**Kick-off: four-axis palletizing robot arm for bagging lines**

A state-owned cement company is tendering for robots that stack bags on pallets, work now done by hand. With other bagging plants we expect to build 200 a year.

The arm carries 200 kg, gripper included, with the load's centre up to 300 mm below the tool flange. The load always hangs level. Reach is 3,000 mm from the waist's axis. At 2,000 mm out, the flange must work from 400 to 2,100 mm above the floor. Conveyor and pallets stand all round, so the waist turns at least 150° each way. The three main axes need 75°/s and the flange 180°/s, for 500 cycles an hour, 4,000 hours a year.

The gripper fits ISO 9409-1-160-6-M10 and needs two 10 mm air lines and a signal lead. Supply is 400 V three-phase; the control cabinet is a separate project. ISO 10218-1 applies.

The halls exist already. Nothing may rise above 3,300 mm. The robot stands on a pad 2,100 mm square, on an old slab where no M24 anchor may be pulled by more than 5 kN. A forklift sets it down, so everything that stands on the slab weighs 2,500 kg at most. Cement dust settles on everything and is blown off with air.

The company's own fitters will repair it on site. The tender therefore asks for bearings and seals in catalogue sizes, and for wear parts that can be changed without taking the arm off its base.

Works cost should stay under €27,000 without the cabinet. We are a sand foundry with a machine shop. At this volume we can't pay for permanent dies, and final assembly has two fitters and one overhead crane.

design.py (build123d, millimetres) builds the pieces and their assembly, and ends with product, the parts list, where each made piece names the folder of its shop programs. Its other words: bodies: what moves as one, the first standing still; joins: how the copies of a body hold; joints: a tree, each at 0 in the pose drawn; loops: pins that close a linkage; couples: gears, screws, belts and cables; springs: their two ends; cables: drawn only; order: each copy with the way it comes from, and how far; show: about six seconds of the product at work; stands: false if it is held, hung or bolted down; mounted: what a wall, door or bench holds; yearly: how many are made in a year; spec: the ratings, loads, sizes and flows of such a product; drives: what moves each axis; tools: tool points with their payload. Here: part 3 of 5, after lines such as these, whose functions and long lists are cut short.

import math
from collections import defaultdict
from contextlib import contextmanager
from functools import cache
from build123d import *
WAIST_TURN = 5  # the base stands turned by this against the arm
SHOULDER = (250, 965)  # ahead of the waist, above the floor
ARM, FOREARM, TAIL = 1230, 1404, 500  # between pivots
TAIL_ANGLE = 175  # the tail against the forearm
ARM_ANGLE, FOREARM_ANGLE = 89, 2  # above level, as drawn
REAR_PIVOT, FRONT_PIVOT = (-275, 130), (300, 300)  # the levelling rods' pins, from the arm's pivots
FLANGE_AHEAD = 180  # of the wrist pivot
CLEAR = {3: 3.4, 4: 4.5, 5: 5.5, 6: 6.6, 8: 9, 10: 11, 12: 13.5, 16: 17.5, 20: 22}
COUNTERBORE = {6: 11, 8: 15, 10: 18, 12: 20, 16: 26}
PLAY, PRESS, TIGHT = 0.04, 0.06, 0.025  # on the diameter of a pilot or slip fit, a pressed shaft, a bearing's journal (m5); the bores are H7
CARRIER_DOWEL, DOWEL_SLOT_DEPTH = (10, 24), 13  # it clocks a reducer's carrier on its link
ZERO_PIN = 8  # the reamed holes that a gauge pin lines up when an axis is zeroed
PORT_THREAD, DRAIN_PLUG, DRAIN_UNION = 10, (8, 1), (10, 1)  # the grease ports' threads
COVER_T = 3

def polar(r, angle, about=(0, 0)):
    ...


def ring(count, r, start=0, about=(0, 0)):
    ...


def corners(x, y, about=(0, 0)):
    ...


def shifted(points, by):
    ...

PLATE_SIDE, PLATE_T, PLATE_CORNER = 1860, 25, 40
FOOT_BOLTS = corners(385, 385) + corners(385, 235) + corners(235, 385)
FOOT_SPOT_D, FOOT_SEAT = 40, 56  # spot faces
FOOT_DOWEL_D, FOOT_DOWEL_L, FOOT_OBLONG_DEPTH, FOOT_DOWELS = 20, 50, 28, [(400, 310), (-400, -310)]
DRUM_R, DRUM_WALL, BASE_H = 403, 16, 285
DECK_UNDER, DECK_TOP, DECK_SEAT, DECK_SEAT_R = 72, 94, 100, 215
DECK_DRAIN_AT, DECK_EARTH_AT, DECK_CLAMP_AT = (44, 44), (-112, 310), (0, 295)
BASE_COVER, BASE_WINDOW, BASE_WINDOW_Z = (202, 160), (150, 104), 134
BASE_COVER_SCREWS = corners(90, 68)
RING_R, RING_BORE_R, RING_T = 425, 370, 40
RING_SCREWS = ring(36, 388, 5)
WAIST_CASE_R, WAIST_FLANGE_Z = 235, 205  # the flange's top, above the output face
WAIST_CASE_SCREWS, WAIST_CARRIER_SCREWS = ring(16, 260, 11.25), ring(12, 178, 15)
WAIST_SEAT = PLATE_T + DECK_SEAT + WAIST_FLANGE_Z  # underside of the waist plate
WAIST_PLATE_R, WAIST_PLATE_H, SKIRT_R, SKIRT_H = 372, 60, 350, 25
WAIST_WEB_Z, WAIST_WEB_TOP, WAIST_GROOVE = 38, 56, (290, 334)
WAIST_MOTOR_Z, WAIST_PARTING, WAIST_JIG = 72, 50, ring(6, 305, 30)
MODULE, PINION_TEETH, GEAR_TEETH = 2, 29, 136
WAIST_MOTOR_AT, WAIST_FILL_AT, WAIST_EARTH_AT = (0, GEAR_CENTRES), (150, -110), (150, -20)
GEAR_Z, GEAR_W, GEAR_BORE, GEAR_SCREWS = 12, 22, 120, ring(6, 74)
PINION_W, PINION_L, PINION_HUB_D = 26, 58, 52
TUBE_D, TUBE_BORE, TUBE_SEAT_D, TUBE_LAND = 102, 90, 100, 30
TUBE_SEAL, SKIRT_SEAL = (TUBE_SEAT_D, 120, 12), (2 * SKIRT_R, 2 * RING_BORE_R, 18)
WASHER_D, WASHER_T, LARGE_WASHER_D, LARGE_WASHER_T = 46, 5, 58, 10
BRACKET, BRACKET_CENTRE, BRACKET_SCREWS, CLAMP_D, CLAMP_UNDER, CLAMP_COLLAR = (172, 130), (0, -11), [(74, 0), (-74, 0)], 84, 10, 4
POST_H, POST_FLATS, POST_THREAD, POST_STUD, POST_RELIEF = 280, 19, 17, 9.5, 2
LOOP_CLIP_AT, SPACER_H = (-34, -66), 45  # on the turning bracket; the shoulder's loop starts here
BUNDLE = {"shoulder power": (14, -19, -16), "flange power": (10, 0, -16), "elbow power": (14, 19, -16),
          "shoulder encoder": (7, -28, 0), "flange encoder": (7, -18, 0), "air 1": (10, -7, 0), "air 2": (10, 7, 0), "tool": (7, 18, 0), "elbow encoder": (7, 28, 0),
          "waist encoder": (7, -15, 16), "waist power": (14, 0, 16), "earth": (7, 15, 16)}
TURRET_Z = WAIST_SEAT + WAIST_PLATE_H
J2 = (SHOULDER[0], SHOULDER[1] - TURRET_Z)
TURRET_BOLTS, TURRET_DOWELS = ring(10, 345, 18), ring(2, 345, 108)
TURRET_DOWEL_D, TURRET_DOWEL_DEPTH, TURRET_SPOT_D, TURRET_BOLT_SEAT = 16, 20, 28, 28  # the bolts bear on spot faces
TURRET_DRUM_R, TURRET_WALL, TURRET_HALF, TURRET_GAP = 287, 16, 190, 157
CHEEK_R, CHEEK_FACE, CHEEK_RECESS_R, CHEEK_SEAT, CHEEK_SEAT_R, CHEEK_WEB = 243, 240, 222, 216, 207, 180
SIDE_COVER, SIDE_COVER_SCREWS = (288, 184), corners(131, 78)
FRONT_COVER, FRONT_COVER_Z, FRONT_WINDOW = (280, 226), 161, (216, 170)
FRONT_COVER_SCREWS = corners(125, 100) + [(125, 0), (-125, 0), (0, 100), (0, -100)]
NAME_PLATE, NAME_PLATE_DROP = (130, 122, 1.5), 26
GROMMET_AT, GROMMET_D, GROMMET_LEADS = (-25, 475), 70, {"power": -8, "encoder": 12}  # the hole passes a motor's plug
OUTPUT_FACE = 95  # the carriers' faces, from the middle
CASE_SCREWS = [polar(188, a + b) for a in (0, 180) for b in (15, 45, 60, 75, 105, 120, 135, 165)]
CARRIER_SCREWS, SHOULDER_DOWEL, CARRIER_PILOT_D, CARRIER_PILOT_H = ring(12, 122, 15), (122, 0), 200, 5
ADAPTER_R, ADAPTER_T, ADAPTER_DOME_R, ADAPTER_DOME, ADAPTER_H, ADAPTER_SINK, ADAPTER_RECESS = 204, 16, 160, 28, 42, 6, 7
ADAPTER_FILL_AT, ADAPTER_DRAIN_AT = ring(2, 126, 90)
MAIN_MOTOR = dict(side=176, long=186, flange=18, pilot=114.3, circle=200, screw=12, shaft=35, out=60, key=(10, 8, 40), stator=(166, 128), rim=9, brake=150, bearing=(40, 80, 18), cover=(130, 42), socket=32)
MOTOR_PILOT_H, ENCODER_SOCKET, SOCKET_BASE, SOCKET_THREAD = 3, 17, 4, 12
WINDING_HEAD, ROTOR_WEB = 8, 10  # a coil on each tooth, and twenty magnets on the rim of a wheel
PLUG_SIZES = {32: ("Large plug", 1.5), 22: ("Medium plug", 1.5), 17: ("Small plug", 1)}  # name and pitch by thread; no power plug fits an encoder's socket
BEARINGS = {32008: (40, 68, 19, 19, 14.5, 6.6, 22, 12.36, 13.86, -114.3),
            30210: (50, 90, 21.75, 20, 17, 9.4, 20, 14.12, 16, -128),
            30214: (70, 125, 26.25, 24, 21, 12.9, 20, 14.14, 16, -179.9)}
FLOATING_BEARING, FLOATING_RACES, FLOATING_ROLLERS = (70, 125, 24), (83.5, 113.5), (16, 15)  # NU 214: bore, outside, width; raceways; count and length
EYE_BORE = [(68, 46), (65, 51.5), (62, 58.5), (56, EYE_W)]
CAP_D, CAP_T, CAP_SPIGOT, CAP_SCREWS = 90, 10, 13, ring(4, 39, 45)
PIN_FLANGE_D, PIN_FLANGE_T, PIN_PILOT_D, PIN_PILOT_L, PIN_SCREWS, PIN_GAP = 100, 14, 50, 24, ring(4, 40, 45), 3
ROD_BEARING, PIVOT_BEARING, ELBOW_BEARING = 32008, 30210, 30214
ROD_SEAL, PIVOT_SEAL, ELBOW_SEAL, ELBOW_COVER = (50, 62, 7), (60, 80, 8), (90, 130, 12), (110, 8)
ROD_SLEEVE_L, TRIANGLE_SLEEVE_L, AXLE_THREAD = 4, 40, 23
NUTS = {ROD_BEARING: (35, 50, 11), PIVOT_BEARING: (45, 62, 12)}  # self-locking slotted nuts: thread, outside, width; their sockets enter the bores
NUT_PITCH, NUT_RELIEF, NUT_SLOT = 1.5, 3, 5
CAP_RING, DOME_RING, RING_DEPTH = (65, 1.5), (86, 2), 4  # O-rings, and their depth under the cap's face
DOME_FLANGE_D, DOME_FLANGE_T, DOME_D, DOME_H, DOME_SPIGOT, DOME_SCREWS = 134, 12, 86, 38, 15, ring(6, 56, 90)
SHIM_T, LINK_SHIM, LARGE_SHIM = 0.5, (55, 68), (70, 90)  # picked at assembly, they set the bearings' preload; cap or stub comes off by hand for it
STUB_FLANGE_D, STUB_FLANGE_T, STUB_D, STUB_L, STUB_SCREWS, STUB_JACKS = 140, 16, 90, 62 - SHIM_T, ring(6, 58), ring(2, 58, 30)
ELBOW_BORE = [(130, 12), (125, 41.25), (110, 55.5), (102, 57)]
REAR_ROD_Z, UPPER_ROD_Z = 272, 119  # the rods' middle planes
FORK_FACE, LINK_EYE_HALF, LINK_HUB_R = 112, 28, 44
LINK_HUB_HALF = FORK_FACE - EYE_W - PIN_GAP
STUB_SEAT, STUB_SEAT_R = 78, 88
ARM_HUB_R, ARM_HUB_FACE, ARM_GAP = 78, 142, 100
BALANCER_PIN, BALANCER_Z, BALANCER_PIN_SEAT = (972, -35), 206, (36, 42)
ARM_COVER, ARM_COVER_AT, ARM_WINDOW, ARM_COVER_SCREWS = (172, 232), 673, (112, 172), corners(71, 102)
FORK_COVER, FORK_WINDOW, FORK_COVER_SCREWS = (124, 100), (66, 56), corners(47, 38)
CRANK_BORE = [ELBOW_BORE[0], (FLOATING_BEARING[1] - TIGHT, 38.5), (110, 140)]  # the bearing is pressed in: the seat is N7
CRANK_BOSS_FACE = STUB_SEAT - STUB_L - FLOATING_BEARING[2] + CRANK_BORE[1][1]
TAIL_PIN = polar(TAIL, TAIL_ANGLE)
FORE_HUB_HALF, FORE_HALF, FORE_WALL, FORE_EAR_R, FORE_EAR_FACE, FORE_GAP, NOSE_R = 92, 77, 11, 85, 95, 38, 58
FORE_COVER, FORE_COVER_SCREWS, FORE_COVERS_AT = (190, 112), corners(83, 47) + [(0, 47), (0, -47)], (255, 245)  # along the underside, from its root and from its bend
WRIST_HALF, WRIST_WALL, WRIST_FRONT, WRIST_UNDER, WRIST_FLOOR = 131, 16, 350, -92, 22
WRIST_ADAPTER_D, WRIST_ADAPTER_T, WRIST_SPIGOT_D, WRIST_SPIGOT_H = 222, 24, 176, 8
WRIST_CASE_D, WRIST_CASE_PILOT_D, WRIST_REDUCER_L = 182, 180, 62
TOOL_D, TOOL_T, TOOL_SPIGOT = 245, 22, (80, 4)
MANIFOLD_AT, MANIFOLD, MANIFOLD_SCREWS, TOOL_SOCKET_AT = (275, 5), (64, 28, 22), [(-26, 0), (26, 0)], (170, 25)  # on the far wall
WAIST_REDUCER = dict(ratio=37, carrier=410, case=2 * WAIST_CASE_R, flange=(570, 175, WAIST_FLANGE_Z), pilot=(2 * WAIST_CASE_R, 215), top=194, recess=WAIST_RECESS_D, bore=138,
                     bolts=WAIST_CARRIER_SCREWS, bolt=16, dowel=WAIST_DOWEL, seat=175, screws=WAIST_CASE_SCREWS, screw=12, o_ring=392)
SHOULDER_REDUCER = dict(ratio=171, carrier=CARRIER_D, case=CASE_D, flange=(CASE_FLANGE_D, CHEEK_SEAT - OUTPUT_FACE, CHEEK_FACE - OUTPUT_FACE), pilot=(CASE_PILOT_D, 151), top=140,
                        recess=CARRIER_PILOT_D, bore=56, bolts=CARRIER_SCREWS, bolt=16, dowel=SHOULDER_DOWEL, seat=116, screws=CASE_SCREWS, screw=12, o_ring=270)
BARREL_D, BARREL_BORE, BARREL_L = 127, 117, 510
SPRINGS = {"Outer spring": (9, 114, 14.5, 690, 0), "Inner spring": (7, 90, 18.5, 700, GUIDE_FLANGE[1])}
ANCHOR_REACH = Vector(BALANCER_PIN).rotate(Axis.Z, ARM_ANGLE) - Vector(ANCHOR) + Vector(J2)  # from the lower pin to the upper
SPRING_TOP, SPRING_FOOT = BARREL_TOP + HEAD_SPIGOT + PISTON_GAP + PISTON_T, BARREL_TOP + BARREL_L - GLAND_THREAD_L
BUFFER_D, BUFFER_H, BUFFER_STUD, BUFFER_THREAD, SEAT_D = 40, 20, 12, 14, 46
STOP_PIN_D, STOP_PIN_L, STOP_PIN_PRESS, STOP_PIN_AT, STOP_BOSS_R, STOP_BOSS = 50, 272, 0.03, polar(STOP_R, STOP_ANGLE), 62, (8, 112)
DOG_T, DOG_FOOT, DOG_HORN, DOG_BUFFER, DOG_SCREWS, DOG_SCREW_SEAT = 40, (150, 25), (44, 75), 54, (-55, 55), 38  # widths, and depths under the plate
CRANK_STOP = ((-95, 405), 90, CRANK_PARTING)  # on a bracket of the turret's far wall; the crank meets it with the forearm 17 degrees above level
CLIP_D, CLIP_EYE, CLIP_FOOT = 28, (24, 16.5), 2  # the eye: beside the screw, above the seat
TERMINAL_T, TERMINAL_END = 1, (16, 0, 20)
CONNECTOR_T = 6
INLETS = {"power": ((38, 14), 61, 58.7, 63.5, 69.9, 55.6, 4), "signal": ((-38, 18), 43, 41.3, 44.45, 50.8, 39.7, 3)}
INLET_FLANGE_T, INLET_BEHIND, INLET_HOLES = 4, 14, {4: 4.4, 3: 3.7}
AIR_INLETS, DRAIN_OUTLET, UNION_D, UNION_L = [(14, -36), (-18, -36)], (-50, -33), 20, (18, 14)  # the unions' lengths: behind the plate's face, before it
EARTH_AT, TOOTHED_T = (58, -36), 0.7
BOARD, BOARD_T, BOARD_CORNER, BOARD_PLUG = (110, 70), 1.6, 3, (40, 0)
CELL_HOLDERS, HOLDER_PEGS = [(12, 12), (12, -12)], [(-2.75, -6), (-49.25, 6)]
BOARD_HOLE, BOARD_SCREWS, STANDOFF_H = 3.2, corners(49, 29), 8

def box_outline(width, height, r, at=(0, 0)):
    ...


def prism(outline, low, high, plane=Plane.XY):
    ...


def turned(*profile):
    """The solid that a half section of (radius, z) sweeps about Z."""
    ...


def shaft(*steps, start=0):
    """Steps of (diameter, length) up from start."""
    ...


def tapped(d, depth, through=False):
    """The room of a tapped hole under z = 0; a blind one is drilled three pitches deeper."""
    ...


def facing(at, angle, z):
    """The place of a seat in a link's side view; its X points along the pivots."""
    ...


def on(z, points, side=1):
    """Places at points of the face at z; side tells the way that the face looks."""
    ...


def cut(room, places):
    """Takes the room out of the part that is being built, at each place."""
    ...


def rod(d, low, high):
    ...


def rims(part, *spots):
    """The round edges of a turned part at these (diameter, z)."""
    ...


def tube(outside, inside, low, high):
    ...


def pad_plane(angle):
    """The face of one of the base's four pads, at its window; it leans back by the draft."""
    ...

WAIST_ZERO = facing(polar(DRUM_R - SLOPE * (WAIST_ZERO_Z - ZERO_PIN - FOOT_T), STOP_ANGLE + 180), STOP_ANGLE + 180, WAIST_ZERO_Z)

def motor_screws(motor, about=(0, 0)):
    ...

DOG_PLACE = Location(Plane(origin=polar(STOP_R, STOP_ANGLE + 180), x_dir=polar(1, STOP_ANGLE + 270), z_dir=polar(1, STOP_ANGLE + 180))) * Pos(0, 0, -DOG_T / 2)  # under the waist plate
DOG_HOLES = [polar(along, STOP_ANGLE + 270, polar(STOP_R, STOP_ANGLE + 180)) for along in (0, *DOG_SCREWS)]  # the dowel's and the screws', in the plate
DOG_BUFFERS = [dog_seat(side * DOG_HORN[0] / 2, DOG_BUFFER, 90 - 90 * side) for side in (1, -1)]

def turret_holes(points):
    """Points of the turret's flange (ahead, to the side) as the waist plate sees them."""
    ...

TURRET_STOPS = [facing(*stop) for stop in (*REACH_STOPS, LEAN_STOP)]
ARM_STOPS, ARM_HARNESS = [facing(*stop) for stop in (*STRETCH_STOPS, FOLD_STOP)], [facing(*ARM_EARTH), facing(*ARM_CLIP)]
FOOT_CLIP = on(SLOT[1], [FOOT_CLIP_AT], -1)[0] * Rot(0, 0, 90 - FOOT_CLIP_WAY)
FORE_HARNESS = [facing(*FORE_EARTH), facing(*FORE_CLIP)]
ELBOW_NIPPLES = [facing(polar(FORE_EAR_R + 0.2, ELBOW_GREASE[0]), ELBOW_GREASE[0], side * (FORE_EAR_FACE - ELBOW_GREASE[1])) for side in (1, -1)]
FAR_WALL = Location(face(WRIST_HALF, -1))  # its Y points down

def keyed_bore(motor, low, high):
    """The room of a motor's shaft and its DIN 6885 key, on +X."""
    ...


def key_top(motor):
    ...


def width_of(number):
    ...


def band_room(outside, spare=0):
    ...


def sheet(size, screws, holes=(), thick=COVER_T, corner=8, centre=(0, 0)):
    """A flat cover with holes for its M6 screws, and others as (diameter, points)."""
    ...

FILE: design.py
def inlet_screws(kind):
    at, *_, square, _ = INLETS[kind]
    return corners(square / 2, square / 2, at)


def make_base_cover():
    return sheet(BASE_COVER, BASE_COVER_SCREWS)


def make_battery_cover():
    return sheet(BASE_COVER, BASE_COVER_SCREWS, [(3, BOARD_SCREWS)])


def make_connector_plate():
    shells = [hole for kind, (at, cut_out, *_, thread) in INLETS.items() for hole in ((cut_out, [at]), (thread, inlet_screws(kind)))]
    others = [(UNION_D + 0.5, [*AIR_INLETS, DRAIN_OUTLET]), (CLEAR[6], [EARTH_AT])]
    return sheet(BASE_COVER, BASE_COVER_SCREWS, shells + others, CONNECTOR_T)


def make_side_cover():
    return sheet(SIDE_COVER, SIDE_COVER_SCREWS)


def make_front_cover():
    return sheet(FRONT_COVER, FRONT_COVER_SCREWS, corner=10)


def make_arm_cover():
    return sheet(ARM_COVER, ARM_COVER_SCREWS, corner=10)


def make_fork_cover():
    return sheet(FORK_COVER, FORK_COVER_SCREWS)


def make_forearm_cover():
    return sheet(FORE_COVER, FORE_COVER_SCREWS)


def make_cable_bracket():
    return sheet(BRACKET, BRACKET_SCREWS, [(CLAMP_D, [(0, 0)]), (CLEAR[6], [LOOP_CLIP_AT])], corner=20, centre=BRACKET_CENTRE)


def make_name_plate():
    return sheet(NAME_PLATE[:2], [], thick=NAME_PLATE[2], corner=2)


def make_battery_board():
    return sheet(BOARD, [], [(BOARD_HOLE, BOARD_SCREWS), *[(2.6, shifted(HOLDER_PEGS, at)) for at in CELL_HOLDERS]], BOARD_T, BOARD_CORNER)


# ================================================================ Bought: servos. The flange's face is z = 0, the shaft points to -Z, the sockets to -Y

def rear_shield(m):
    return m["long"] - m["flange"] - 40


def sockets(m):
    """The seats of the power plug and of the encoder's plug."""
    return [Location(Plane(origin=(0, -out - SOCKET_BASE, z), x_dir=(1, 0, 0), z_dir=(0, -1, 0))) for out, z in ((m["side"] / 2, m["long"] - 45), (m["cover"][0] / 2, m["long"] + 20))]


def socket(d):
    with BuildPart() as part:
        with Locations((0, 0, -SOCKET_BASE)):
            Box(d + 8, d + 8, 2 * SOCKET_BASE)
        add(tube(d, d - 6, 0, SOCKET_THREAD))
        with Locations((d / 2 - 3, 0, SOCKET_THREAD / 2)):
            Box(2, 3, SOCKET_THREAD)
    return part.part


def make_servo_frame(m):
    side, long, (d, outside, wide) = m["side"], m["long"], m["bearing"]
    notch = m["circle"] / 2 / math.sqrt(2) - 0.75 * m["screw"] - 2
    with BuildPart() as frame:
        with BuildSketch():
            Rectangle(side, side)
            Circle(m["circle"] / 2 + m["screw"] + 1, mode=Mode.INTERSECT)
        extrude(amount=long)
        with BuildSketch(Plane.XY.offset(m["flange"])):
            with Locations(*corners(notch + 25, notch + 25)):
                RectangleRounded(50, 50, m["screw"])
        extrude(amount=long, mode=Mode.SUBTRACT)
        # the seams between the end shields and the stator's jacket
        for z in (m["flange"] + 14, rear_shield(m)):
            with BuildSketch(Plane.XY.offset(z)):
                Rectangle(side + 2, side + 2)
                Rectangle(side - 2, side - 2, mode=Mode.SUBTRACT)
            extrude(amount=1.5, mode=Mode.SUBTRACT)
        # on both flanks, the heads of the stator's two screws and the plug of an eyebolt's hole
        with PolarLocations(0, 2):
            for d_head, heads in ((9, [(y, long * 0.6) for y in (notch - 7, 7 - notch)]), (14, [(0, long * 0.3)])):
                with Locations(*[Plane.YZ.offset(side / 2).location * Pos(p) for p in heads]):
                    add(turned((0, 0), (d_head / 2, 0), (d_head / 2, 2, 1.5), (0, 2)))
        add(rod(m["pilot"] - PLAY, -MOTOR_PILOT_H, 0))
        with Locations(sockets(m)[0]):
            add(socket(m["socket"]))
        add(shaft((d + 1, MOTOR_PILOT_H), (outside, wide), (m["stator"][0], rear_shield(m) - wide), (outside, wide), (m["brake"], long - rear_shield(m) - wide), start=-MOTOR_PILOT_H), mode=Mode.SUBTRACT)
        cut(rod(CLEAR[m["screw"]], 0, m["flange"]), motor_screws(m))
        cut(face_groove(motor_ring(m)), on(0, [(0, 0)], -1))
    return frame.part


def motor_ring(m):
    return m["pilot"] // 2 * 2 + 4, 2


def face_groove(o_ring):
    """The room of an O-ring under a face at z = 0."""
    d, cord = o_ring
    return tube(d + 2.4 * cord, d - 0.4 * cord, -0.8 * cord, 0)


def make_servo_stator(m):
    """The stack, with the heads of its winding."""
    (outside, inside), low, high = m["stator"], m["bearing"][2] + 4, rear_shield(m) - 4
    o, i, a, b = outside / 2, inside / 2, low + WINDING_HEAD, high - WINDING_HEAD
    return turned((i + 3, low, 3), (o - 6, low, 3), (o - 6, a), (o, a), (o, b), (o - 6, b), (o - 6, high, 3), (i + 3, high, 3), (i + 3, b), (i, b), (i, a), (i + 3, a))


def make_servo_rotor(m):
    (d, _, wide), rear, out = m["bearing"], rear_shield(m), m["out"]
    shoulder, neck, wheel = MOTOR_PILOT_H + 1, WINDING_HEAD + 4, m["stator"][1] - 2
    pocket = (rear - wide - ROTOR_WEB) / 2
    with BuildPart() as rotor:
        add(shaft((m["shaft"] - PLAY / 2, out - shoulder), (d - PLAY, shoulder + wide + 0.1), (d + 8, neck), (wheel, rear - wide - 2 * neck - 0.2), (d + 8, neck),
                  (d - PLAY, m["long"] - rear - 1.9), (10 - PLAY, 22), start=-out))
        cut(tube(wheel - 2 * m["rim"], d + 8, 0, pocket), [(0, 0, wide), (0, 0, rear - pocket)])
        with BuildSketch(Plane.YZ):
            with Locations((0, m["key"][2] / 2 + 3 - out)):
                SlotOverall(m["key"][2], m["key"][0], rotation=90)
        extrude(amount=key_top(m))
        cut(tapped(10, 22), on(-out, [(0, 0)], -1))
    return rotor.part


def make_servo_bearing(m):
    d, outside, wide = m["bearing"]
    with BuildPart() as bearing:
        add(tube(outside, d, 0, wide))
        cut(tube(outside - (outside - d) / 4, d + (outside - d) / 4, 0, 1), [(0, 0, 0), (0, 0, wide - 1)])
    return bearing.part


def make_servo_brake(m):
    """Magnet, armature, friction disc and its counter plate."""
    low, high, o, i = rear_shield(m) + m["bearing"][2], m["long"] - 4, m["brake"] / 2 - 8, m["bearing"][0] / 2 + 1
    return turned((i + 8, low), (o, low), (o, high - 13), (o - 9, high - 13), (o - 9, high - 4), (o, high - 4), (o, high), (i, high), (i, low + 2), (i + 8, low + 2))


def make_servo_encoder(m):
    long = m["long"]
    with BuildPart() as encoder:
        add(shaft((56, m["cover"][1] - 7), start=long + 3))
        add(rod(10, long, long + 21), mode=Mode.SUBTRACT)
    return encoder.part


def make_servo_cover(m):
    (d, high), long = m["cover"], m["long"]
    with BuildPart() as cover:
        add(turned((0, long), (m["brake"] / 2 + 6, long), (m["brake"] / 2 + 6, long + 3), (d / 2, long + 3), (d / 2, long + high - 8, 3), (d / 2 - 20, long + high, 8), (0, long + high)))
        with Locations(sockets(m)[1]):
            add(socket(ENCODER_SOCKET))
            with Locations((0, 0, -2 * SOCKET_BASE)):
                Box(ENCODER_SOCKET + 8, ENCODER_SOCKET + 8, 6)
        add(shaft((d - 16, high - 13), (60, 9), start=long), mode=Mode.SUBTRACT)
    return cover.part


def plug_exit(d):
    return Vector(d + 14, 0, 16 + 0.7 * d)

def make_plug(d):
    """An angled, keyed plug: coupling nut, elbow and cable clamp."""
    out = plug_exit(d)
    with BuildPart() as plug:
        add(shaft((d + 7, 16), (d - 3, out.Z - 16)))
        with Locations((0, 0, out.Z)):
            Sphere(d / 2 - 1)
        with Locations(Plane.YZ.shift_origin((0, 0, out.Z))):
            add(shaft((d - 5, out.X - 14), (d - 1, 14)))
        add(rod(d, 0, SOCKET_THREAD + 1), mode=Mode.SUBTRACT)
    return plug.part


# ================================================================ Bought: cycloidal reducers. The output face is z = 0

INPUT_END = 12


def race(r):
    """The main bearings' outside diameter and width, and the room for the discs between them."""
    outside, wide = r["carrier"] + 0.6 * (r["case"] - r["carrier"]) // 1, r["top"] // 7
    return outside, wide, (wide + 6, r["top"] - wide - 6)


def disc_room(r):
    return r["top"] * 0.36 // 1, r["top"] * 0.66 // 1


def case_ring(r):
    return r["pilot"][0] + 4, 2


def carrier_ring(r):
    return r["o_ring"], 2.5


def grease_ways(r):
    """The open bores of the crankshafts, through which the grease passes plates and discs."""
    return ring(2, r["bore"] / 2 + 13, 45)


def make_reducer_case(r):
    (flange, low, high), (pilot, top), (outside, _, (a, b)) = r["flange"], r["pilot"], race(r)
    with BuildPart() as case:
        add(shaft((r["case"] - PLAY, low - 3), (flange, high - low), (pilot - PLAY, top - high), start=3))
        add(shaft((outside, a - 3), (r["carrier"] + 6, b - a), (outside, top - b), start=3), mode=Mode.SUBTRACT)
        cut(rod(r["screw"] if r is WAIST_REDUCER else CLEAR[r["screw"]], low, high), r["screws"])
        cut(face_groove(case_ring(r)), [(0, 0, high)])
    return case.part


def make_reducer_carrier(r):
    """Two plates, and the posts between them that pass through the discs."""
    (outside, _, _), (low, high), top, bolt = race(r), disc_room(r), r["top"], r["bolt"]
    collar = (outside + r["carrier"]) // 2
    with BuildPart() as carrier:
        add(shaft((collar, 5.9), (r["carrier"] - PLAY, low - 5.9)))
        add(shaft((r["carrier"] - PLAY, top - high - 5.9), (collar, 5.9), start=high))
        with Locations(*r["bolts"]):
            add(rod(2 * bolt, low, high))
        add(shaft((r["recess"], CARRIER_PILOT_H + 1), (r["bore"], top)), mode=Mode.SUBTRACT)
        if r["seat"]:
            cut(shaft((CLEAR[bolt], r["seat"]), (COUNTERBORE[bolt], top)), r["bolts"])
        else:
            cut(tapped(bolt, 18), on(0, r["bolts"], -1))
        cut(face_groove(carrier_ring(r)), on(0, [(0, 0)], -1))
        cut(rod(CARRIER_DOWEL[0], 0, CARRIER_DOWEL[1] / 2), [r["dowel"]])
        cut(rod(8, 0, top), grease_ways(r))
    return carrier.part


def make_main_bearing(r):
    outside, wide, _ = race(r)
    with BuildPart() as bearing:
        add(tube(outside, r["carrier"], 0, wide))
        cut(tube(outside - (outside - r["carrier"]) / 3, r["carrier"] + (outside - r["carrier"]) / 3, 0, 1.5), [(0, 0, 0), (0, 0, wide - 1.5)])
    return bearing.part


def make_cycloid_disc(r):
    low, high = disc_room(r)
    with BuildPart() as disc:
        add(tube(r["carrier"] + 4, r["bore"] + 13, 0, (high - low) / 2 - 0.5))
        with Locations(*r["bolts"]):
            Hole(r["bolt"] + 1)
        with Locations(*grease_ways(r)):
            Hole(4)
    return disc.part


def eccentric(r):
    low, high = disc_room(r)
    return rod(r["bore"] + 12, low + 0.1, high - 0.1)


def make_reducer_input(r, motor, motor_face):
    """The input gear's shaft, keyed for the motor whose flange lies at that height."""
    top, end = motor_face - MOTOR_PILOT_H - 1, motor_face - motor["out"] - 1
    with BuildPart() as part:
        add(rod(r["bore"] - 0.1, INPUT_END, top))
        add(eccentric(r))
        add(keyed_bore(motor, end, top), mode=Mode.SUBTRACT)
    return part.part


def make_waist_input():
    """A hollow sleeve, with the flange for the centre gear."""
    r, seat = WAIST_REDUCER, WAIST_FLANGE_Z + GEAR_Z
    with BuildPart() as part:
        add(shaft((r["bore"] - 0.1, r["top"] + 0.1 - INPUT_END), (172, seat - r["top"] - 0.1), (GEAR_BORE - PLAY, 10), start=INPUT_END))
        add(eccentric(r))
        Hole(TUBE_D / 2 + 3)
        cut(tapped(8, 15), on(seat, GEAR_SCREWS))
    return part.part


# ================================================================ Bought: bearings, seals and small parts

def make_outer_ring(number):
    """Its back lies on z = 0."""
    _, outside, _, _, wide, _, _, _, angle, apex = BEARINGS[number]
    slope = math.tan(math.radians(angle))
    return turned((0.04 - apex * slope, 0), (outside / 2, 0, 0.5), (outside / 2, wide), (0.04 + (wide - apex) * slope, wide))


def make_inner_ring(number):
    """With its rollers; its back lies on z = the bearing's width."""
    d, outside, width, wide, _, roller, count, lean, angle, apex = BEARINGS[number]
    taper, long = math.radians(angle - lean), 0.68 * wide
    slope, low, high = math.tan(math.radians(lean) - taper), width - 0.87 * wide, width - 0.19 * wide
    r_low, r_high = ((z - apex) * slope + 0.05 for z in (low, high))
    middle = ((low + high) / 2 - apex) / math.cos(math.radians(lean))
    with BuildPart() as part:
        add(turned((d / 2, width - wide), (r_low + 0.12 * roller, width - wide), (r_low + 0.12 * roller, low), (r_low, low), (r_high, high), (r_high + 0.35 * roller, high), (r_high + 0.35 * roller, width), (d / 2, width, 1)))
        with Locations(*[Rot(0, 0, 360 * k / count) * Pos(0, 0, apex) * Rot(0, lean, 0) * Pos(0, 0, middle) for k in range(count)]):
            Cone((middle - long / 2) * math.tan(taper), (middle + long / 2) * math.tan(taper), long)
    return part.part


def make_floating_outer_ring():
    """With its two ribs, which keep the rollers."""
    (_, outside, wide), (inner, outer), (count, long) = FLOATING_BEARING, FLOATING_RACES, FLOATING_ROLLERS
    with BuildPart() as part:
        add(tube(outside, outer - 5, 0, wide))
        add(tube(outer, outer - 5, (wide - long) / 2 - 0.1, (wide + long) / 2 + 0.1), mode=Mode.SUBTRACT)
        with Locations(*ring(count, (inner + outer) / 4 + 0.05)):
            add(rod((outer - inner) / 2, (wide - long) / 2, (wide + long) / 2))
    return part.part


def make_floating_inner_ring():
    d, _, wide = FLOATING_BEARING
    with BuildPart() as part:
        add(tube(FLOATING_RACES[0], d, 0, wide))
        chamfer(rims(part, (FLOATING_RACES[0], 0), (FLOATING_RACES[0], wide)), 1.5)
    return part.part


def make_lip_seal(d, outside, w):
    """Its back lies on z = 0, and its lip points to +Z."""
    r, o = d / 2, outside / 2
    return turned((r + 0.22 * w, 0), (o - 0.4, 0), (o, 0.1 * w), (o, w), (o - 0.2 * w, w), (o - 0.2 * w, 0.28 * w), (r + 0.33 * w, 0.28 * w), (r + 0.4 * w, 0.66 * w), (r + 0.33 * w, 0.95 * w), (r + 0.23 * w, 0.95 * w), (r, 0.72 * w), (r + 0.2 * w, 0.28 * w))


def make_end_cover():
    d, w = ELBOW_COVER
    return turned((0, 0), (d / 2, 0, 1), (d / 2, w), (d / 2 - 3, w), (d / 2 - 3, 3), (0, 3))


def make_o_ring(d, cord):
    with BuildPart() as part:
        Torus((d + cord) / 2, cord / 2)
    return part.part


def make_slotted_nut(number):
    """The collar on top holds the nylon ring."""
    d, outside, wide = NUTS[number]
    with BuildPart() as nut:
        add(shaft((outside, wide - 3), (outside - 6, 3)))
        Hole(d / 2)
        with PolarLocations(outside / 2, 4):
            Box(NUT_SLOT, NUT_SLOT, 3 * wide, mode=Mode.SUBTRACT)
    return nut.part


def make_bush(d, outside, long):
    return tube(outside, d, 0, long)


def make_spring(name):
    wire, d, _, _, seat = SPRINGS[name]
    return tube(d, d - 2 * wire, 0, SPRING_FOOT - seat - SPRING_TOP)


def make_guide_band():
    return band_room(BARREL_BORE - 0.2)


def hexagon(flats, low, high):
    with BuildPart() as part:
        with BuildSketch(Plane.XY.offset(low)):
            RegularPolygon(flats / 2, 6, major_radius=False)
        extrude(amount=high - low)
    return part.part


HEADS = {3: 5.5, 4: 7, 6: 10, 8: 13, 10: 16, 12: 18, 16: 24, 20: 30}
BUTTON_HEADS = {3: 5.7, 4: 7.6, 5: 9.5, 6: 10.5, 10: 17.5}
KEYS = {3: 2.5, 4: 3, 5: 4, 6: 5, 8: 6, 10: 8, 12: 10, 16: 14, 20: 17}


def make_cap_screw(d, long):
    with BuildPart() as screw:
        add(turned((0, -long), (d / 2 - 0.5, -long), (d / 2, 0.5 - long), (d / 2, 0), (HEADS[d] / 2, 0), (HEADS[d] / 2, 0.9 * d), (HEADS[d] / 2 - 0.1 * d, d), (0, d)))
        add(hexagon(KEYS[d], 0.45 * d, d), mode=Mode.SUBTRACT)
    return screw.part


def make_button_screw(d, long):
    r, high = BUTTON_HEADS[d] / 2, 0.55 * d
    with BuildPart() as screw:
        add(turned((0, -long), (d / 2 - 0.4, -long), (d / 2, 0.4 - long), (d / 2, 0), (r, 0), (r, 0.15 * high), (0.9 * r, 0.45 * high), (0.68 * r, 0.8 * high), (0.45 * r, high), (0, high)))
        add(hexagon(0.8 * KEYS[d], 0.3 * high, high), mode=Mode.SUBTRACT)
    return screw.part


def make_nut():
    with BuildPart() as nut:
        add(hexagon(10, 0, 5.2))
        Hole(3)
    return nut.part


def make_ring_terminal():
    """Its barrel is bent up from the ring."""
    out, _, high = TERMINAL_END
    with BuildPart() as terminal:
        with BuildSketch():
            Circle(6)
            Rectangle(out - 2.5, 7, align=(Align.MIN, Align.CENTER))
            Circle(3.2, mode=Mode.SUBTRACT)
        extrude(amount=TERMINAL_T)
        with Locations((out - 3, 0)):
            Box(TERMINAL_T, 7, high / 2, align=(Align.CENTER, Align.CENTER, Align.MIN))
        with Locations((out, 0)):
            add(rod(8, 8, high))
    return terminal.part


def make_cable_clip():
    """Its foot lies on z = 0, round the screw; the harness runs along Y."""
    with BuildPart() as clip:
        with BuildSketch(Plane.XZ):
            with Locations((-8, 0)):
                Rectangle(CLIP_EYE[0] + 8, CLIP_FOOT, align=Align.MIN)
            with Locations(CLIP_EYE):
                Circle(CLIP_EYE[1])
                Circle(CLIP_D / 2, mode=Mode.SUBTRACT)
        extrude(amount=7.5, both=True)
        Hole(3.2)
    return clip.part


def make_shim(inside, outside):
    return tube(outside - 0.2, inside + 0.2, 0, SHIM_T)


def make_dowel(d, long):
    with BuildPart() as dowel:
        add(rod(d, 0, long))
        chamfer(dowel.edges().filter_by(GeomType.CIRCLE), d / 10)
    return dowel.part


def make_grease_nipple():
    with BuildPart() as nipple:
        add(turned((1.25, -5.5), (3, -5.5), (3, 3), (2.45, 4.4), (2.45, 5.8), (3.25, 6.8), (3.25, 7.9), (1.6, 10.5), (0, 10.5), (0, 3), (1.25, 3)))
        add(hexagon(7, 0, 3))
    return nipple.part


def make_drain_plug():
    d = DRAIN_PLUG[0]
    with BuildPart() as plug:
        add(rod(d, -8, 0))
        add(hexagon(4, -4, 0), mode=Mode.SUBTRACT)
    return plug.part


def make_buffer():
    with BuildPart() as buffer:
        add(shaft((8, BUFFER_STUD), (BUFFER_D, BUFFER_H), start=-BUFFER_STUD))
        fillet(rims(buffer, (BUFFER_D, BUFFER_H)), 3)
    return buffer.part


def make_grommet():
    """A split bush that is laid round a motor's two leads and pushed into the wall, where it grips them."""
    r = GROMMET_D / 2 + 0.2
    with BuildPart() as grommet:
        add(turned((0, -20), (r - 2, -20), (r, -17), (r, 0), (r + 5, 0), (r + 5, 5, 2), (0, 5)))
        for lead, x in GROMMET_LEADS.items():
            cut(rod(BUNDLE[f"shoulder {lead}"][0], -20, 5), [(x, 0)])
    return grommet.part


def make_cable_clamp():
    """Its collar lies on z = 0; the rubber is a little larger than the bracket's hole."""
    r = CLAMP_D / 2 + 0.2
    with BuildPart() as clamp:
        add(turned((0, -CLAMP_UNDER), (r - 2, -CLAMP_UNDER), (r, 3 - CLAMP_UNDER), (r, 0), (r + 5, 0), (r + 5, CLAMP_COLLAR, 1), (0, CLAMP_COLLAR)))
        for d, *at in BUNDLE.values():
            cut(rod(d, -CLAMP_UNDER, CLAMP_COLLAR), [Pos(*at)])
    return clamp.part


def make_spacer():
    return tube(12, 6.4, 0, SPACER_H)


def make_hole_plug():
    return turned((0, -8), (ZERO_PIN / 2 - 0.5, -8), (ZERO_PIN / 2 + 0.7, -6), (ZERO_PIN / 2 + 0.7, 0), (7, 0), (7, 2.5, 2), (0, 2.5))


def make_toothed_washer():
    with BuildPart() as washer:
        with BuildSketch():
            Circle(5.5)
            Circle(3.2, mode=Mode.SUBTRACT)
            with PolarLocations(5.5, 8):
                Rectangle(2, 1.6, mode=Mode.SUBTRACT)
        extrude(amount=TOOTHED_T)
    return washer.part


def make_inlet(kind):
    _, _, barrel, coupling, flange, square, thread = INLETS[kind]
    with BuildPart() as inlet:
        add(prism(box_outline(flange, flange, 5), 0, INLET_FLANGE_T))
        add(shaft((barrel, INLET_BEHIND), (coupling, 22), start=-INLET_BEHIND))
        add(rod(coupling - 8, 8, 22), mode=Mode.SUBTRACT)
        with Locations(*ring(8, barrel / 3), (0, 0)):
            add(rod(3, 8, 18))
        cut(rod(INLET_HOLES[thread], 0, INLET_FLANGE_T), corners(square / 2, square / 2))
    return inlet.part


def make_bulkhead_union():
    behind, before = UNION_L
    with BuildPart() as union:
        add(shaft((UNION_D, behind), (17, before), start=-behind))
        add(hexagon(24, 0, 6))
        Hole(5)
    return union.part


def make_union_nut():
    with BuildPart() as nut:
        add(hexagon(24, 0, 3))
        Hole(UNION_D / 2)
    return nut.part


def make_blanking_plug():
    return shaft((10, UNION_L[1]), (14, 10), start=-UNION_L[1])


DRAIN_UNION_H = 22


def make_drain_union():
    with BuildPart() as union:
        add(shaft((DRAIN_UNION[0], 8), (16, DRAIN_UNION_H), start=-8))
        add(hexagon(17, 0, 6))
        add(shaft((7, DRAIN_UNION_H - 8), (10, 16), start=-8), mode=Mode.SUBTRACT)
    return union.part


MANIFOLD_PORTS = [(-11, -MANIFOLD[1] / 2 - 18, MANIFOLD[2] / 2), (11, -MANIFOLD[1] / 2 - 18, MANIFOLD[2] / 2)]


def make_manifold():
    with BuildPart() as block:
        Box(*MANIFOLD, align=(Align.CENTER, Align.CENTER, Align.MIN))
        with Locations(*[Plane(origin=p, z_dir=(0, 1, 0)) for p in MANIFOLD_PORTS]):
            add(rod(17, 0, MANIFOLD[1] + 36))
            add(rod(10, 0, MANIFOLD[1] + 36), mode=Mode.SUBTRACT)
        cut(rod(CLEAR[6], 0, MANIFOLD[2]), MANIFOLD_SCREWS)
    return block.part


def make_tool_socket():
    with BuildPart() as part:
        add(rod(16, -15, 0))
        add(hexagon(20, 0, 4))
        add(tube(12, 8.4, -5, 4), mode=Mode.SUBTRACT)
    return part.part


def make_standoff():
    with BuildPart() as standoff:
        add(hexagon(5.5, 0, STANDOFF_H))
        add(rod(3, -COVER_T, 0))
        add(rod(3, STANDOFF_H - 6, STANDOFF_H), mode=Mode.SUBTRACT)
    return standoff.part


# ================================================================ Where the links stand

SIDE = Location(Plane(origin=(0, 0, 0), x_dir=(0, -1, 0), z_dir=(-1, 0, 0)))
UP, NEAR, FORWARD = Vector(0, 0, 1), Vector(-1, 0, 0), Vector(0, -1, 0)
FLIP = Rot(180, 0, 0)


def side_view(point, angle=0, z=0):
    return SIDE * Pos(*point, z) * Rot(0, 0, angle)


def outward(link, point, z, side=1):
    """The place on a link's near or far face, with Z pointing away from the link."""
    return link * on(side * z, [point], side)[0]


def spot(place, *point):
    return (place * Pos(*point)).position


def way(place, x=0, y=0, z=1):
    return spot(place, x, y, z) - place.position


ELBOW = polar(ARM, ARM_ANGLE, SHOULDER)
WRIST = polar(FOREARM, FOREARM_ANGLE, ELBOW)
CRANK_ANGLE = FOREARM_ANGLE + TAIL_ANGLE
FLOOR_AT = Rot(0, 0, WAIST_TURN)
BASE_AT = FLOOR_AT * Pos(0, 0, PLATE_T)
DRAIN_AT = BASE_AT * Pos(*DECK_DRAIN_AT, DECK_UNDER) * FLIP
WAIST_PLATE_AT = Pos(0, 0, WAIST_SEAT)
CLAMP_AT = WAIST_PLATE_AT * Pos(0, 0, WAIST_WEB_TOP + POST_H + COVER_T)
LOOP_CLIP = CLAMP_AT * Pos(*LOOP_CLIP_AT, SPACER_H)
GEAR_AT = WAIST_PLATE_AT * Pos(0, 0, GEAR_Z) * Rot(0, 0, 90 + 180 / GEAR_TEETH)
TURRET_AT = side_view((0, TURRET_Z))
ARM_AT, CRANK_AT = side_view(SHOULDER, ARM_ANGLE), side_view(SHOULDER, CRANK_ANGLE)
LINK_AT = side_view(polar(TAIL, CRANK_ANGLE, SHOULDER), ARM_ANGLE)
FOREARM_AT, WRIST_AT = side_view(ELBOW, FOREARM_ANGLE), side_view(WRIST)
TRIANGLE_AT = side_view(ELBOW)
REAR_ROD_AT = side_view(*shifted([SHOULDER], REAR_PIVOT), ARM_ANGLE, REAR_ROD_Z)
UPPER_ROD_AT = side_view(*shifted([ELBOW], FRONT_PIVOT), FOREARM_ANGLE, UPPER_ROD_Z)
WRIST_ADAPTER_AT = Pos(spot(WRIST_AT, FLANGE_AHEAD, WRIST_UNDER - WRIST_ADAPTER_T))
WRIST_OUTPUT_AT = WRIST_ADAPTER_AT * Pos(0, 0, -WRIST_REDUCER_L)
TOOL_AT = WRIST_OUTPUT_AT * Pos(0, 0, -TOOL_T)
SHOULDER_MOTOR_FACE = CHEEK_FACE + ADAPTER_H - OUTPUT_FACE
WRIST_MOTOR_FACE = WRIST_REDUCER_L + WRIST_ADAPTER_T + WRIST_SPIGOT_H
MOTORS_AT = {"waist": WAIST_PLATE_AT * Pos(*WAIST_MOTOR_AT, WAIST_MOTOR_Z) * Rot(0, 0, -90),
             "shoulder": outward(TURRET_AT, J2, CHEEK_FACE + ADAPTER_H),
             "elbow": outward(TURRET_AT, J2, CHEEK_FACE + ADAPTER_H, -1) * Rot(0, 0, 180),
             "flange": WRIST_OUTPUT_AT * Pos(0, 0, WRIST_MOTOR_FACE) * Rot(0, 0, -90)}
SIDES = {"near": 1, "far": -1}
BALANCERS_AT = {name: Location(Plane(origin=spot(ARM_AT, *BALANCER_PIN, side * BALANCER_Z), x_dir=NEAR, z_dir=-way(SIDE, *ANCHOR_REACH))) for name, side in SIDES.items()}
PADS_AT = {angle: BASE_AT * pad_plane(angle).location for angle in (0, 90, 180, 270)}
BOARD_AT = PADS_AT[90] * FLIP * Pos(0, 0, STANDOFF_H)
MANIFOLD_PLACE = WRIST_AT * FAR_WALL * Pos(MANIFOLD_AT)


# ================================================================ Assembly: each copy's place, its body and its turn

PLACES, BODIES, JOINS, ORDER, PLUGS, PINS, EARTHS = defaultdict(list), defaultdict(list), [], [], {}, {}, {}
BENCHES = [ORDER]


def stand(name, body, place):
    PLACES[name].append(place)
    BODIES[body].append(f"{name}-{len(PLACES[name])}")
    return BODIES[body][-1]


def put(copies, come_from, travel, **more):
    BENCHES[-1].append({"put": copies, "from": list(come_from), "travel": travel, **more} if BENCHES[-1] else {"put": copies})


def fit(name, body, *places, travel=150, come_from=None, pressed=None):
    """Copies that go in together, along their own Z unless they come from elsewhere; returns the first."""
    copies = [stand(name, body, place) for place in places]
    put(copies, come_from or way(places[0]), travel)
    JOINS.extend([copy, pressed, "press"] for copy in copies if pressed)
    return copies[0]


def screw(size, body, place, points=((0, 0),), z=0):
    """Screws such as "M8x25" or "button M6x12", whose heads bear at height z of the place."""
    return fit(f"Screw {size}", body, *[place * Pos(*p, z) for p in points], travel=int(size.split("x")[1]) + 40)


@contextmanager
def group(name, come_from, travel, **more):
    BENCHES.append([])
    yield
    steps = BENCHES.pop()
    BENCHES[-1].append({"group": name, "steps": steps})
    put(["@" + name], come_from, travel, **more)


def ring_name(o_ring):
    return f"O-ring {o_ring[0]:g}x{o_ring[1]:g}"


def face_ring(o_ring, body, place, travel=150, come_from=None):
    """An O-ring on the face that a unit's groove closes over."""
    fit(ring_name(o_ring), body, place * Pos(0, 0, 0.4 * o_ring[1]), travel=travel, come_from=come_from)


def fit_reducer(kind, r, case, carrier, drive, come_from, travel):
    """case, carrier and drive are the (body, place) of its three members."""
    (_, wide, (_, back)), (low, high) = race(r), disc_room(r)
    host = stand(f"{kind} reducer carrier", *carrier)
    with group(f"reducer on the {carrier[0]}", come_from, travel):
        put([stand(f"{kind} reducer case", *case), host, stand(f"{kind} reducer input", *drive),
             *[stand(f"{kind} reducer bearing", case[0], case[1] * Pos(0, 0, z)) for z in (6, back)],
             *[stand(f"{kind} reducer disc", carrier[0], carrier[1] * Pos(0, 0, z)) for z in (low, (low + high) / 2 + 0.5)]], come_from, travel)
        fit("Dowel {}x{}".format(*CARRIER_DOWEL), carrier[0], carrier[1] * Pos(*r["dowel"], -CARRIER_DOWEL[1] / 2), travel=40, come_from=-way(carrier[1]), pressed=host)


def fit_servo(kind, m, axis, body):
    at = MOTORS_AT[axis]
    put([*[stand(f"{kind} servo {part}", body, at) for part in ("frame", "stator", "brake", "encoder", "cover")], stand(f"{kind} servo rotor", f"{axis} rotor", at),
         *[stand(f"{kind} servo bearing", body, at * Pos(0, 0, z)) for z in (0, rear_shield(m))]], way(at), 150)


def fit_plugs(m, axis, body, turn):
    for lead, d, seat in zip(("power", "encoder"), (m["socket"], ENCODER_SOCKET), sockets(m)):
        place = MOTORS_AT[axis] * seat * Rot(0, 0, turn)
        fit(PLUG_SIZES[d][0], body, place, travel=SOCKET_THREAD + 2)
        PLUGS[axis, lead] = [body, list(spot(place, *plug_exit(d))), list(way(place, -1, 0, 0))]


def fit_seal(size, body, place, host, come_from=None):
    fit("Seal {}x{}x{}".format(*size), body, place, travel=120, come_from=come_from, pressed=host)


def fit_pivot_seal(size, steps, body, host, mouth):
    """Down a stepped bore onto its last shoulder, lip first."""
    fit_seal(size, body, mouth * Pos(0, 0, size[2] - steps[-2][1]) * FLIP, host, way(mouth))


def fit_bearing(number, housing, journal, place, come_from, travel=120, pressed=None):
    """The place is the back of its outer ring."""
    rings = [stand(f"Bearing {number} outer ring", housing, place), stand(f"Bearing {number} inner ring", journal, place)]
    put(rings, come_from, travel)
    JOINS.extend([[rings[1], pressed, "press"]] * bool(pressed))


def fit_shim(size, body, place, come_from):
    fit("Shim {}x{}".format(*size), body, place, travel=100, come_from=come_from)


def fit_cap(kind, body, mouth):
    """A cap with its O-ring, screws and nipple."""
    o_ring, top = (CAP_RING, CAP_T) if kind == "Pivot cap" else (DOME_RING, DOME_H)
    with group(f"{kind} {len(PLACES[kind]) + 1}", way(mouth), 80):
        fit(kind, body, mouth)
        fit(ring_name(o_ring), body, mouth * Pos(0, 0, -RING_DEPTH), travel=30, come_from=-way(mouth))
    if kind == "Pivot cap":
        screw("button M5x20", body, mouth, CAP_SCREWS, CAP_T)
    else:
        screw("M8x16", body, mouth, DOME_SCREWS, DOME_FLANGE_T - 8)
    fit("Grease nipple", body, mouth * Pos(0, 0, top), travel=30)


def fit_pair(number, steps, sleeve_name, sleeve_l, housing, journal, shaft_copy, mouth):
    """Two bearings back to back, their sleeve and the nut that sets their preload."""
    back = BEARINGS[number][4] - steps[0][1]
    fit_bearing(number, housing, journal, mouth * Pos(0, 0, back) * FLIP, way(mouth), pressed=shaft_copy)
    fit(sleeve_name, housing, mouth * Pos(0, 0, back), travel=100)
    fit_bearing(number, housing, journal, mouth * Pos(0, 0, back + sleeve_l), way(mouth), pressed=shaft_copy)
    fit(f"Slotted nut M{NUTS[number][0]}", journal, mouth * Pos(0, 0, back + sleeve_l + width_of(number)), travel=50)


def fit_axle_end(number, spacer_name, washer_name, thick, journal, housing, link_face, back):
    """Spacer, bearing and end washer, on a shaft that already lies in its link; back is that of the outer ring."""
    fit(spacer_name, journal, link_face, travel=90)
    fit_bearing(number, housing, journal, back * FLIP, way(back), 60)
    front = back * Pos(0, 0, BEARINGS[number][3] - width_of(number))
    fit(washer_name, journal, front, travel=60)
    screw(f"button M10x{thick + 20}", journal, front, z=thick)


def fit_rod_pin(name, body, place):
    PINS[name] = body, fit("Rod pin", body, place, travel=60)
    screw("M8x25", body, place, PIN_SCREWS, PIN_FLANGE_T - 8.5)


def close_eye(rod_body, mouth, pin):
    fit_pair(ROD_BEARING, EYE_BORE, "Rod sleeve", ROD_SLEEVE_L, rod_body, *PINS[pin], mouth)
    fit_cap("Pivot cap", rod_body, mouth)


def seal_eyes(body, host, mouths):
    for mouth in mouths:
        fit_pivot_seal(ROD_SEAL, EYE_BORE, body, host, mouth)


def fit_stub(name, place):
    """The crank's stub brings its inner ring along, an elbow's its shim."""
    with group(name, way(place), 150):
        stub_copy = fit(name, "arm", place)
        fit(ring_name(DOME_RING), "arm", place * Pos(0, 0, -RING_DEPTH), travel=100, come_from=-way(place))
        if name == "Crank stub":
            fit("Bearing NU214 inner ring", "arm", place * Pos(0, 0, -STUB_L) * FLIP, travel=60, pressed=stub_copy)
        else:
            fit_shim(LARGE_SHIM, "arm", place * Pos(0, 0, -STUB_L - SHIM_T), -way(place))
    screw("M10x20", "arm", place, STUB_SCREWS, STUB_FLANGE_T - 10.5)


def fit_cover(name, body, place, screws, size="button M6x10"):
    fit(name, body, place, travel=30)
    screw(size, body, place, screws, COVER_T)


def fit_terminals(name, body, place, turns):
    """A toothed washer, which bites the bare metal, and the earth leads' terminals on it; returns the height of the stack."""
    fit("Toothed washer", body, place, travel=40)
    EARTHS[name] = [place * Pos(0, 0, TOOTHED_T + k * TERMINAL_T) * Rot(0, 0, turn) for k, turn in enumerate(turns)]
    for terminal in EARTHS[name]:
        fit("Ring terminal", body, terminal, travel=40)
    return TOOTHED_T + len(turns) * TERMINAL_T


def fit_earth(name, body, place, *turns):
    screw("button M6x10", body, place, z=fit_terminals(name, body, place, turns))


def fit_clip(body, place):
    """The clips and clamps are opened again, through the windows, when the harness is drawn in"""
    fit("Cable clip", body, place, travel=40)
    screw("button M6x10", body, place, z=CLIP_FOOT)


def fit_harness_seats(body, link, earth, clip, *turns):
    fit_earth(body, body, link * earth, *turns)
    fit_clip(body, link * clip)


def fit_clamp(body, place, size):
    """The place is the top of its bracket."""
    bracket = stand("Cable bracket", body, place * Pos(0, 0, -COVER_T))
    ORDER.append({"put": [bracket], "path": [list(UP * 30), list(way(place, 0, -30, 0)), list(UP * 250)]})  # in the base, it goes in under the rim
    screw(size, body, place, BRACKET_SCREWS)
    fit("Cable clamp", body, place * Rot(0, 0, 180 * (body == "ground")), pressed=bracket)


def fit_buffers(body, link, seats):
    for seat in seats:
        fit("Buffer", body, link * seat, travel=30)


def build_base():
    plate = fit("Floor plate", "ground", FLOOR_AT)
    fit("Dowel 20x50", "ground", *[FLOOR_AT * Pos(*p, 1) for p in FOOT_DOWELS], pressed=plate)
    with group("base", UP, 150):
        base = fit("Base", "ground", BASE_AT)
        fit("Drain union", "ground", DRAIN_AT, travel=40)
        fit("Stop pin", "ground", BASE_AT * Pos(STOP_PIN_AT), travel=300, pressed=base)
    screw("M20x80", "ground", BASE_AT, FOOT_BOLTS, FOOT_SEAT)
    fit("Hole plug", "ground", BASE_AT * WAIST_ZERO, travel=30, pressed=base)
    fit_earth("base", "ground", BASE_AT * Pos(*DECK_EARTH_AT, DECK_TOP), 120, -60)
    fit_clamp("ground", BASE_AT * Pos(*DECK_CLAMP_AT, DECK_TOP + COVER_T), "button M6x10")
    fit("Cable tube", "ground", BASE_AT * Pos(0, 0, DECK_UNDER), travel=300, pressed=base)
    output = BASE_AT * Pos(0, 0, DECK_SEAT)
    face_ring(carrier_ring(WAIST_REDUCER), "ground", output, 350)
    fit_reducer("Waist", WAIST_REDUCER, ("turret", Pos(output.position)), ("ground", output), ("centre gear", GEAR_AT * Pos(0, 0, -WAIST_FLANGE_Z - GEAR_Z)), UP, 350)
    screw("M16x200", "ground", output, WAIST_CARRIER_SCREWS, WAIST_REDUCER["seat"])
    fit("Centre gear", "centre gear", GEAR_AT)
    screw("M8x25", "centre gear", GEAR_AT, GEAR_SCREWS, GEAR_W - 9)
    top = BASE_AT * Pos(0, 0, BASE_H)
    waist_ring = fit("Waist ring", "ground", top)
    screw("M8x50", "ground", top, RING_SCREWS, RING_T - 5)
    fit_seal(SKIRT_SEAL, "ground", top * Pos(0, 0, RING_T) * FLIP, waist_ring, UP)

def build_waist():
    at = WAIST_PLATE_AT
    first, second = [at * Pos(*p, WAIST_PLATE_H - TURRET_DOWEL_DEPTH) for p in turret_holes(TURRET_DOWELS)]
    face_ring(case_ring(WAIST_REDUCER), "turret", at * FLIP, come_from=UP)
    with group("waist plate", UP, 250):
        plate = fit("Waist plate", "turret", at)
        fit("Dowel 20x50", "turret", at * Pos(*DOG_HOLES[0], FOOT_DOWEL_L / 2) * FLIP, pressed=plate)
        fit("Stop dog", "turret", at * DOG_PLACE, come_from=-UP)
        screw("M16x60", "turret", at, DOG_HOLES[1:], DOG_SCREW_SEAT)
        fit_buffers("turret", at * DOG_PLACE, DOG_BUFFERS)
        fit_seal(TUBE_SEAL, "turret", at * Pos(0, 0, WAIST_WEB_TOP) * FLIP, plate, UP)
        fit("Dowel 16x45", "turret", first, pressed=plate)
    screw("M12x70", "turret", at, WAIST_CASE_SCREWS, WAIST_WEB_TOP - 11)
    fit("Grease nipple", "turret", at * Pos(*WAIST_FILL_AT, WAIST_WEB_TOP))
    fit_earth("turret", "turret", at * Pos(*WAIST_EARTH_AT, WAIST_WEB_TOP), 90, -90)
    fit("Clamp post", "turret", *[at * Pos(*p, WAIST_WEB_TOP) for p in BRACKET_SCREWS], travel=40)
    fit_clamp("turret", CLAMP_AT, "button M6x16")
    fit("Spacer", "turret", CLAMP_AT * Pos(LOOP_CLIP_AT), travel=40)
    fit("Cable clip", "turret", LOOP_CLIP, travel=40)
    screw("M6x60", "turret", LOOP_CLIP, z=CLIP_FOOT)
    fit("Nut M6", "turret", CLAMP_AT * Pos(*LOOP_CLIP_AT, -COVER_T) * FLIP, travel=40)
    motor = MOTORS_AT["waist"]
    face_ring(motor_ring(MAIN_MOTOR), "turret", motor)
    with group("waist motor", UP, 150):
        fit_servo("Main", MAIN_MOTOR, "waist", "turret")
        end = motor * Pos(0, 0, -MOTOR_PILOT_H - 1 - PINION_L)
        fit("Pinion", "waist rotor", end, come_from=-UP)
        fit("End washer", "waist rotor", end * FLIP)
        screw("button M10x25", "waist rotor", end * FLIP, z=WASHER_T)
    screw("M12x35", "turret", motor, motor_screws(MAIN_MOTOR), MAIN_MOTOR["flange"])
    fit_plugs(MAIN_MOTOR, "waist", "turret", 0)
    turret = fit("Turret", "turret", TURRET_AT, travel=400, come_from=UP)
    fit("Dowel 16x45", "turret", second, pressed=turret)
    bolts = [at * Pos(*p, WAIST_PLATE_H + TURRET_BOLT_SEAT) for p in turret_holes(TURRET_BOLTS)]
    fit("Screw M16x50", "turret", *bolts[1:-1], travel=90)
    ORDER.append({"put": [stand("Screw M16x50", "turret", bolt) for bolt in (bolts[0], bolts[-1])], "path": [list(UP * 60), list(FORWARD * 300)]})  # under the nose: an angled key
    fit_buffers("turret", TURRET_AT, TURRET_STOPS + [facing(*CRANK_STOP)])
    for side in SIDES.values():
        fit("Grommet", "turret", outward(TURRET_AT, GROMMET_AT, TURRET_HALF, side), pressed=turret)


def build_shoulder():
    with group("lower arm", UP, 700):
        arm = fit("Lower arm", "arm", ARM_AT)
        fit_buffers("arm", ARM_AT, ARM_STOPS)
        fit_harness_seats("arm", ARM_AT, *ARM_HARNESS, 90, -90)
        fit_clip("arm", ARM_AT * FOOT_CLIP)
        with group("crank", way(ARM_AT, *polar(1, 200), 0), 600):
            crank, hub = fit("Crank", "crank", CRANK_AT), CRANK_AT * Pos(0, 0, CRANK_BOSS_FACE)
            # the bearing floats along the axis, and runs in the elbow reducer's grease, which the seal keeps in
            fit("Bearing NU214 outer ring", "crank", hub * Pos(0, 0, -CRANK_BORE[1][1]), pressed=crank)
            fit_seal(ELBOW_SEAL, "crank", hub * FLIP, crank, way(hub))
            seal_eyes("crank", crank, [outward(CRANK_AT, (TAIL, 0), FORK_FACE, side) for side in SIDES.values()])
        fit_stub("Crank stub", ARM_AT * Pos(0, 0, STUB_SEAT))
        for side in SIDES.values():
            fit("Balancer pin", "arm", outward(ARM_AT, BALANCER_PIN, ARM_HUB_FACE, side), pressed=arm)
    for axis, side, body, link in (("shoulder", 1, "arm", ARM_AT), ("elbow", -1, "crank", CRANK_AT)):
        case, carrier, motor = outward(TURRET_AT, J2, OUTPUT_FACE, side), outward(link, (0, 0), OUTPUT_FACE, side), MOTORS_AT[axis]
        adapter = motor * Pos(0, 0, -ADAPTER_H)
        face_ring(carrier_ring(SHOULDER_REDUCER), body, carrier, 250)
        fit_reducer("Shoulder", SHOULDER_REDUCER, ("turret", case), (body, carrier), (f"{axis} rotor", motor * Pos(0, 0, -SHOULDER_MOTOR_FACE)), way(case), 250)
        screw("M16x140", body, carrier, CARRIER_SCREWS, SHOULDER_REDUCER["seat"])
        face_ring(case_ring(SHOULDER_REDUCER), "turret", adapter * FLIP, come_from=way(case))
        fit("Shoulder adapter", "turret", adapter)
        screw("M12x60", "turret", adapter, CASE_SCREWS, ADAPTER_T - ADAPTER_SINK)
        fit("Grease nipple", "turret", adapter * Pos(*ADAPTER_FILL_AT, ADAPTER_DOME), travel=30)
        fit("Drain plug", "turret", adapter * Pos(*ADAPTER_DRAIN_AT, ADAPTER_DOME), travel=30)
        face_ring(motor_ring(MAIN_MOTOR), "turret", motor)
        fit_servo("Main", MAIN_MOTOR, axis, "turret")
        screw("M12x35", "turret", motor, motor_screws(MAIN_MOTOR), MAIN_MOTOR["flange"])
        fit_plugs(MAIN_MOTOR, axis, "turret", 90 + 90 * side)


def build_elbow():
    with group("forearm", UP, 300):
        forearm = fit("Forearm", "forearm", FOREARM_AT)
        fit_harness_seats("forearm", FOREARM_AT, *FORE_HARNESS, 90)
        for side, nipple in zip(SIDES.values(), ELBOW_NIPPLES):
            mouth = outward(FOREARM_AT, (0, 0), FORE_EAR_FACE, side)
            fit("End cover", "forearm", mouth * Pos(0, 0, -ELBOW_BORE[2][1]), pressed=forearm)
            fit_bearing(ELBOW_BEARING, "forearm", "arm", mouth * Pos(0, 0, -ELBOW_BORE[1][1]), way(mouth))
            fit_seal(ELBOW_SEAL, "forearm", mouth * Pos(0, 0, -ELBOW_SEAL[2]), forearm)
            fit("Grease nipple", "forearm", FOREARM_AT * nipple, travel=30)
        seal_eyes("forearm", forearm, [outward(FOREARM_AT, TAIL_PIN, FORK_FACE, side) for side in SIDES.values()])
    fit_stub("Stub shaft", outward(ARM_AT, (ARM, 0), ARM_HUB_FACE, -1))
    fit_stub("Triangle shaft", outward(ARM_AT, (ARM, 0), ARM_HUB_FACE))
    fit("Drive link", "link", LINK_AT, travel=300, come_from=-FORWARD)
    for x, body, frame, pin in zip((0, ARM), ("crank", "forearm"), (CRANK_AT, FOREARM_AT), ((TAIL, 0), TAIL_PIN)):
        fit("Link shaft", "link", LINK_AT * Pos(x, 0), travel=220, come_from=-NEAR)
        for side in SIDES.values():
            mouth = outward(frame, pin, FORK_FACE, side)
            back = mouth * Pos(0, 0, -CAP_SPIGOT - SHIM_T)
            fit_axle_end(ROD_BEARING, "Link spacer", "End washer", WASHER_T, "link", body, outward(LINK_AT, (x, 0), LINK_HUB_HALF, side), back)
            fit_shim(LINK_SHIM, body, back, way(mouth))
            fit_cap("Pivot cap", body, mouth)
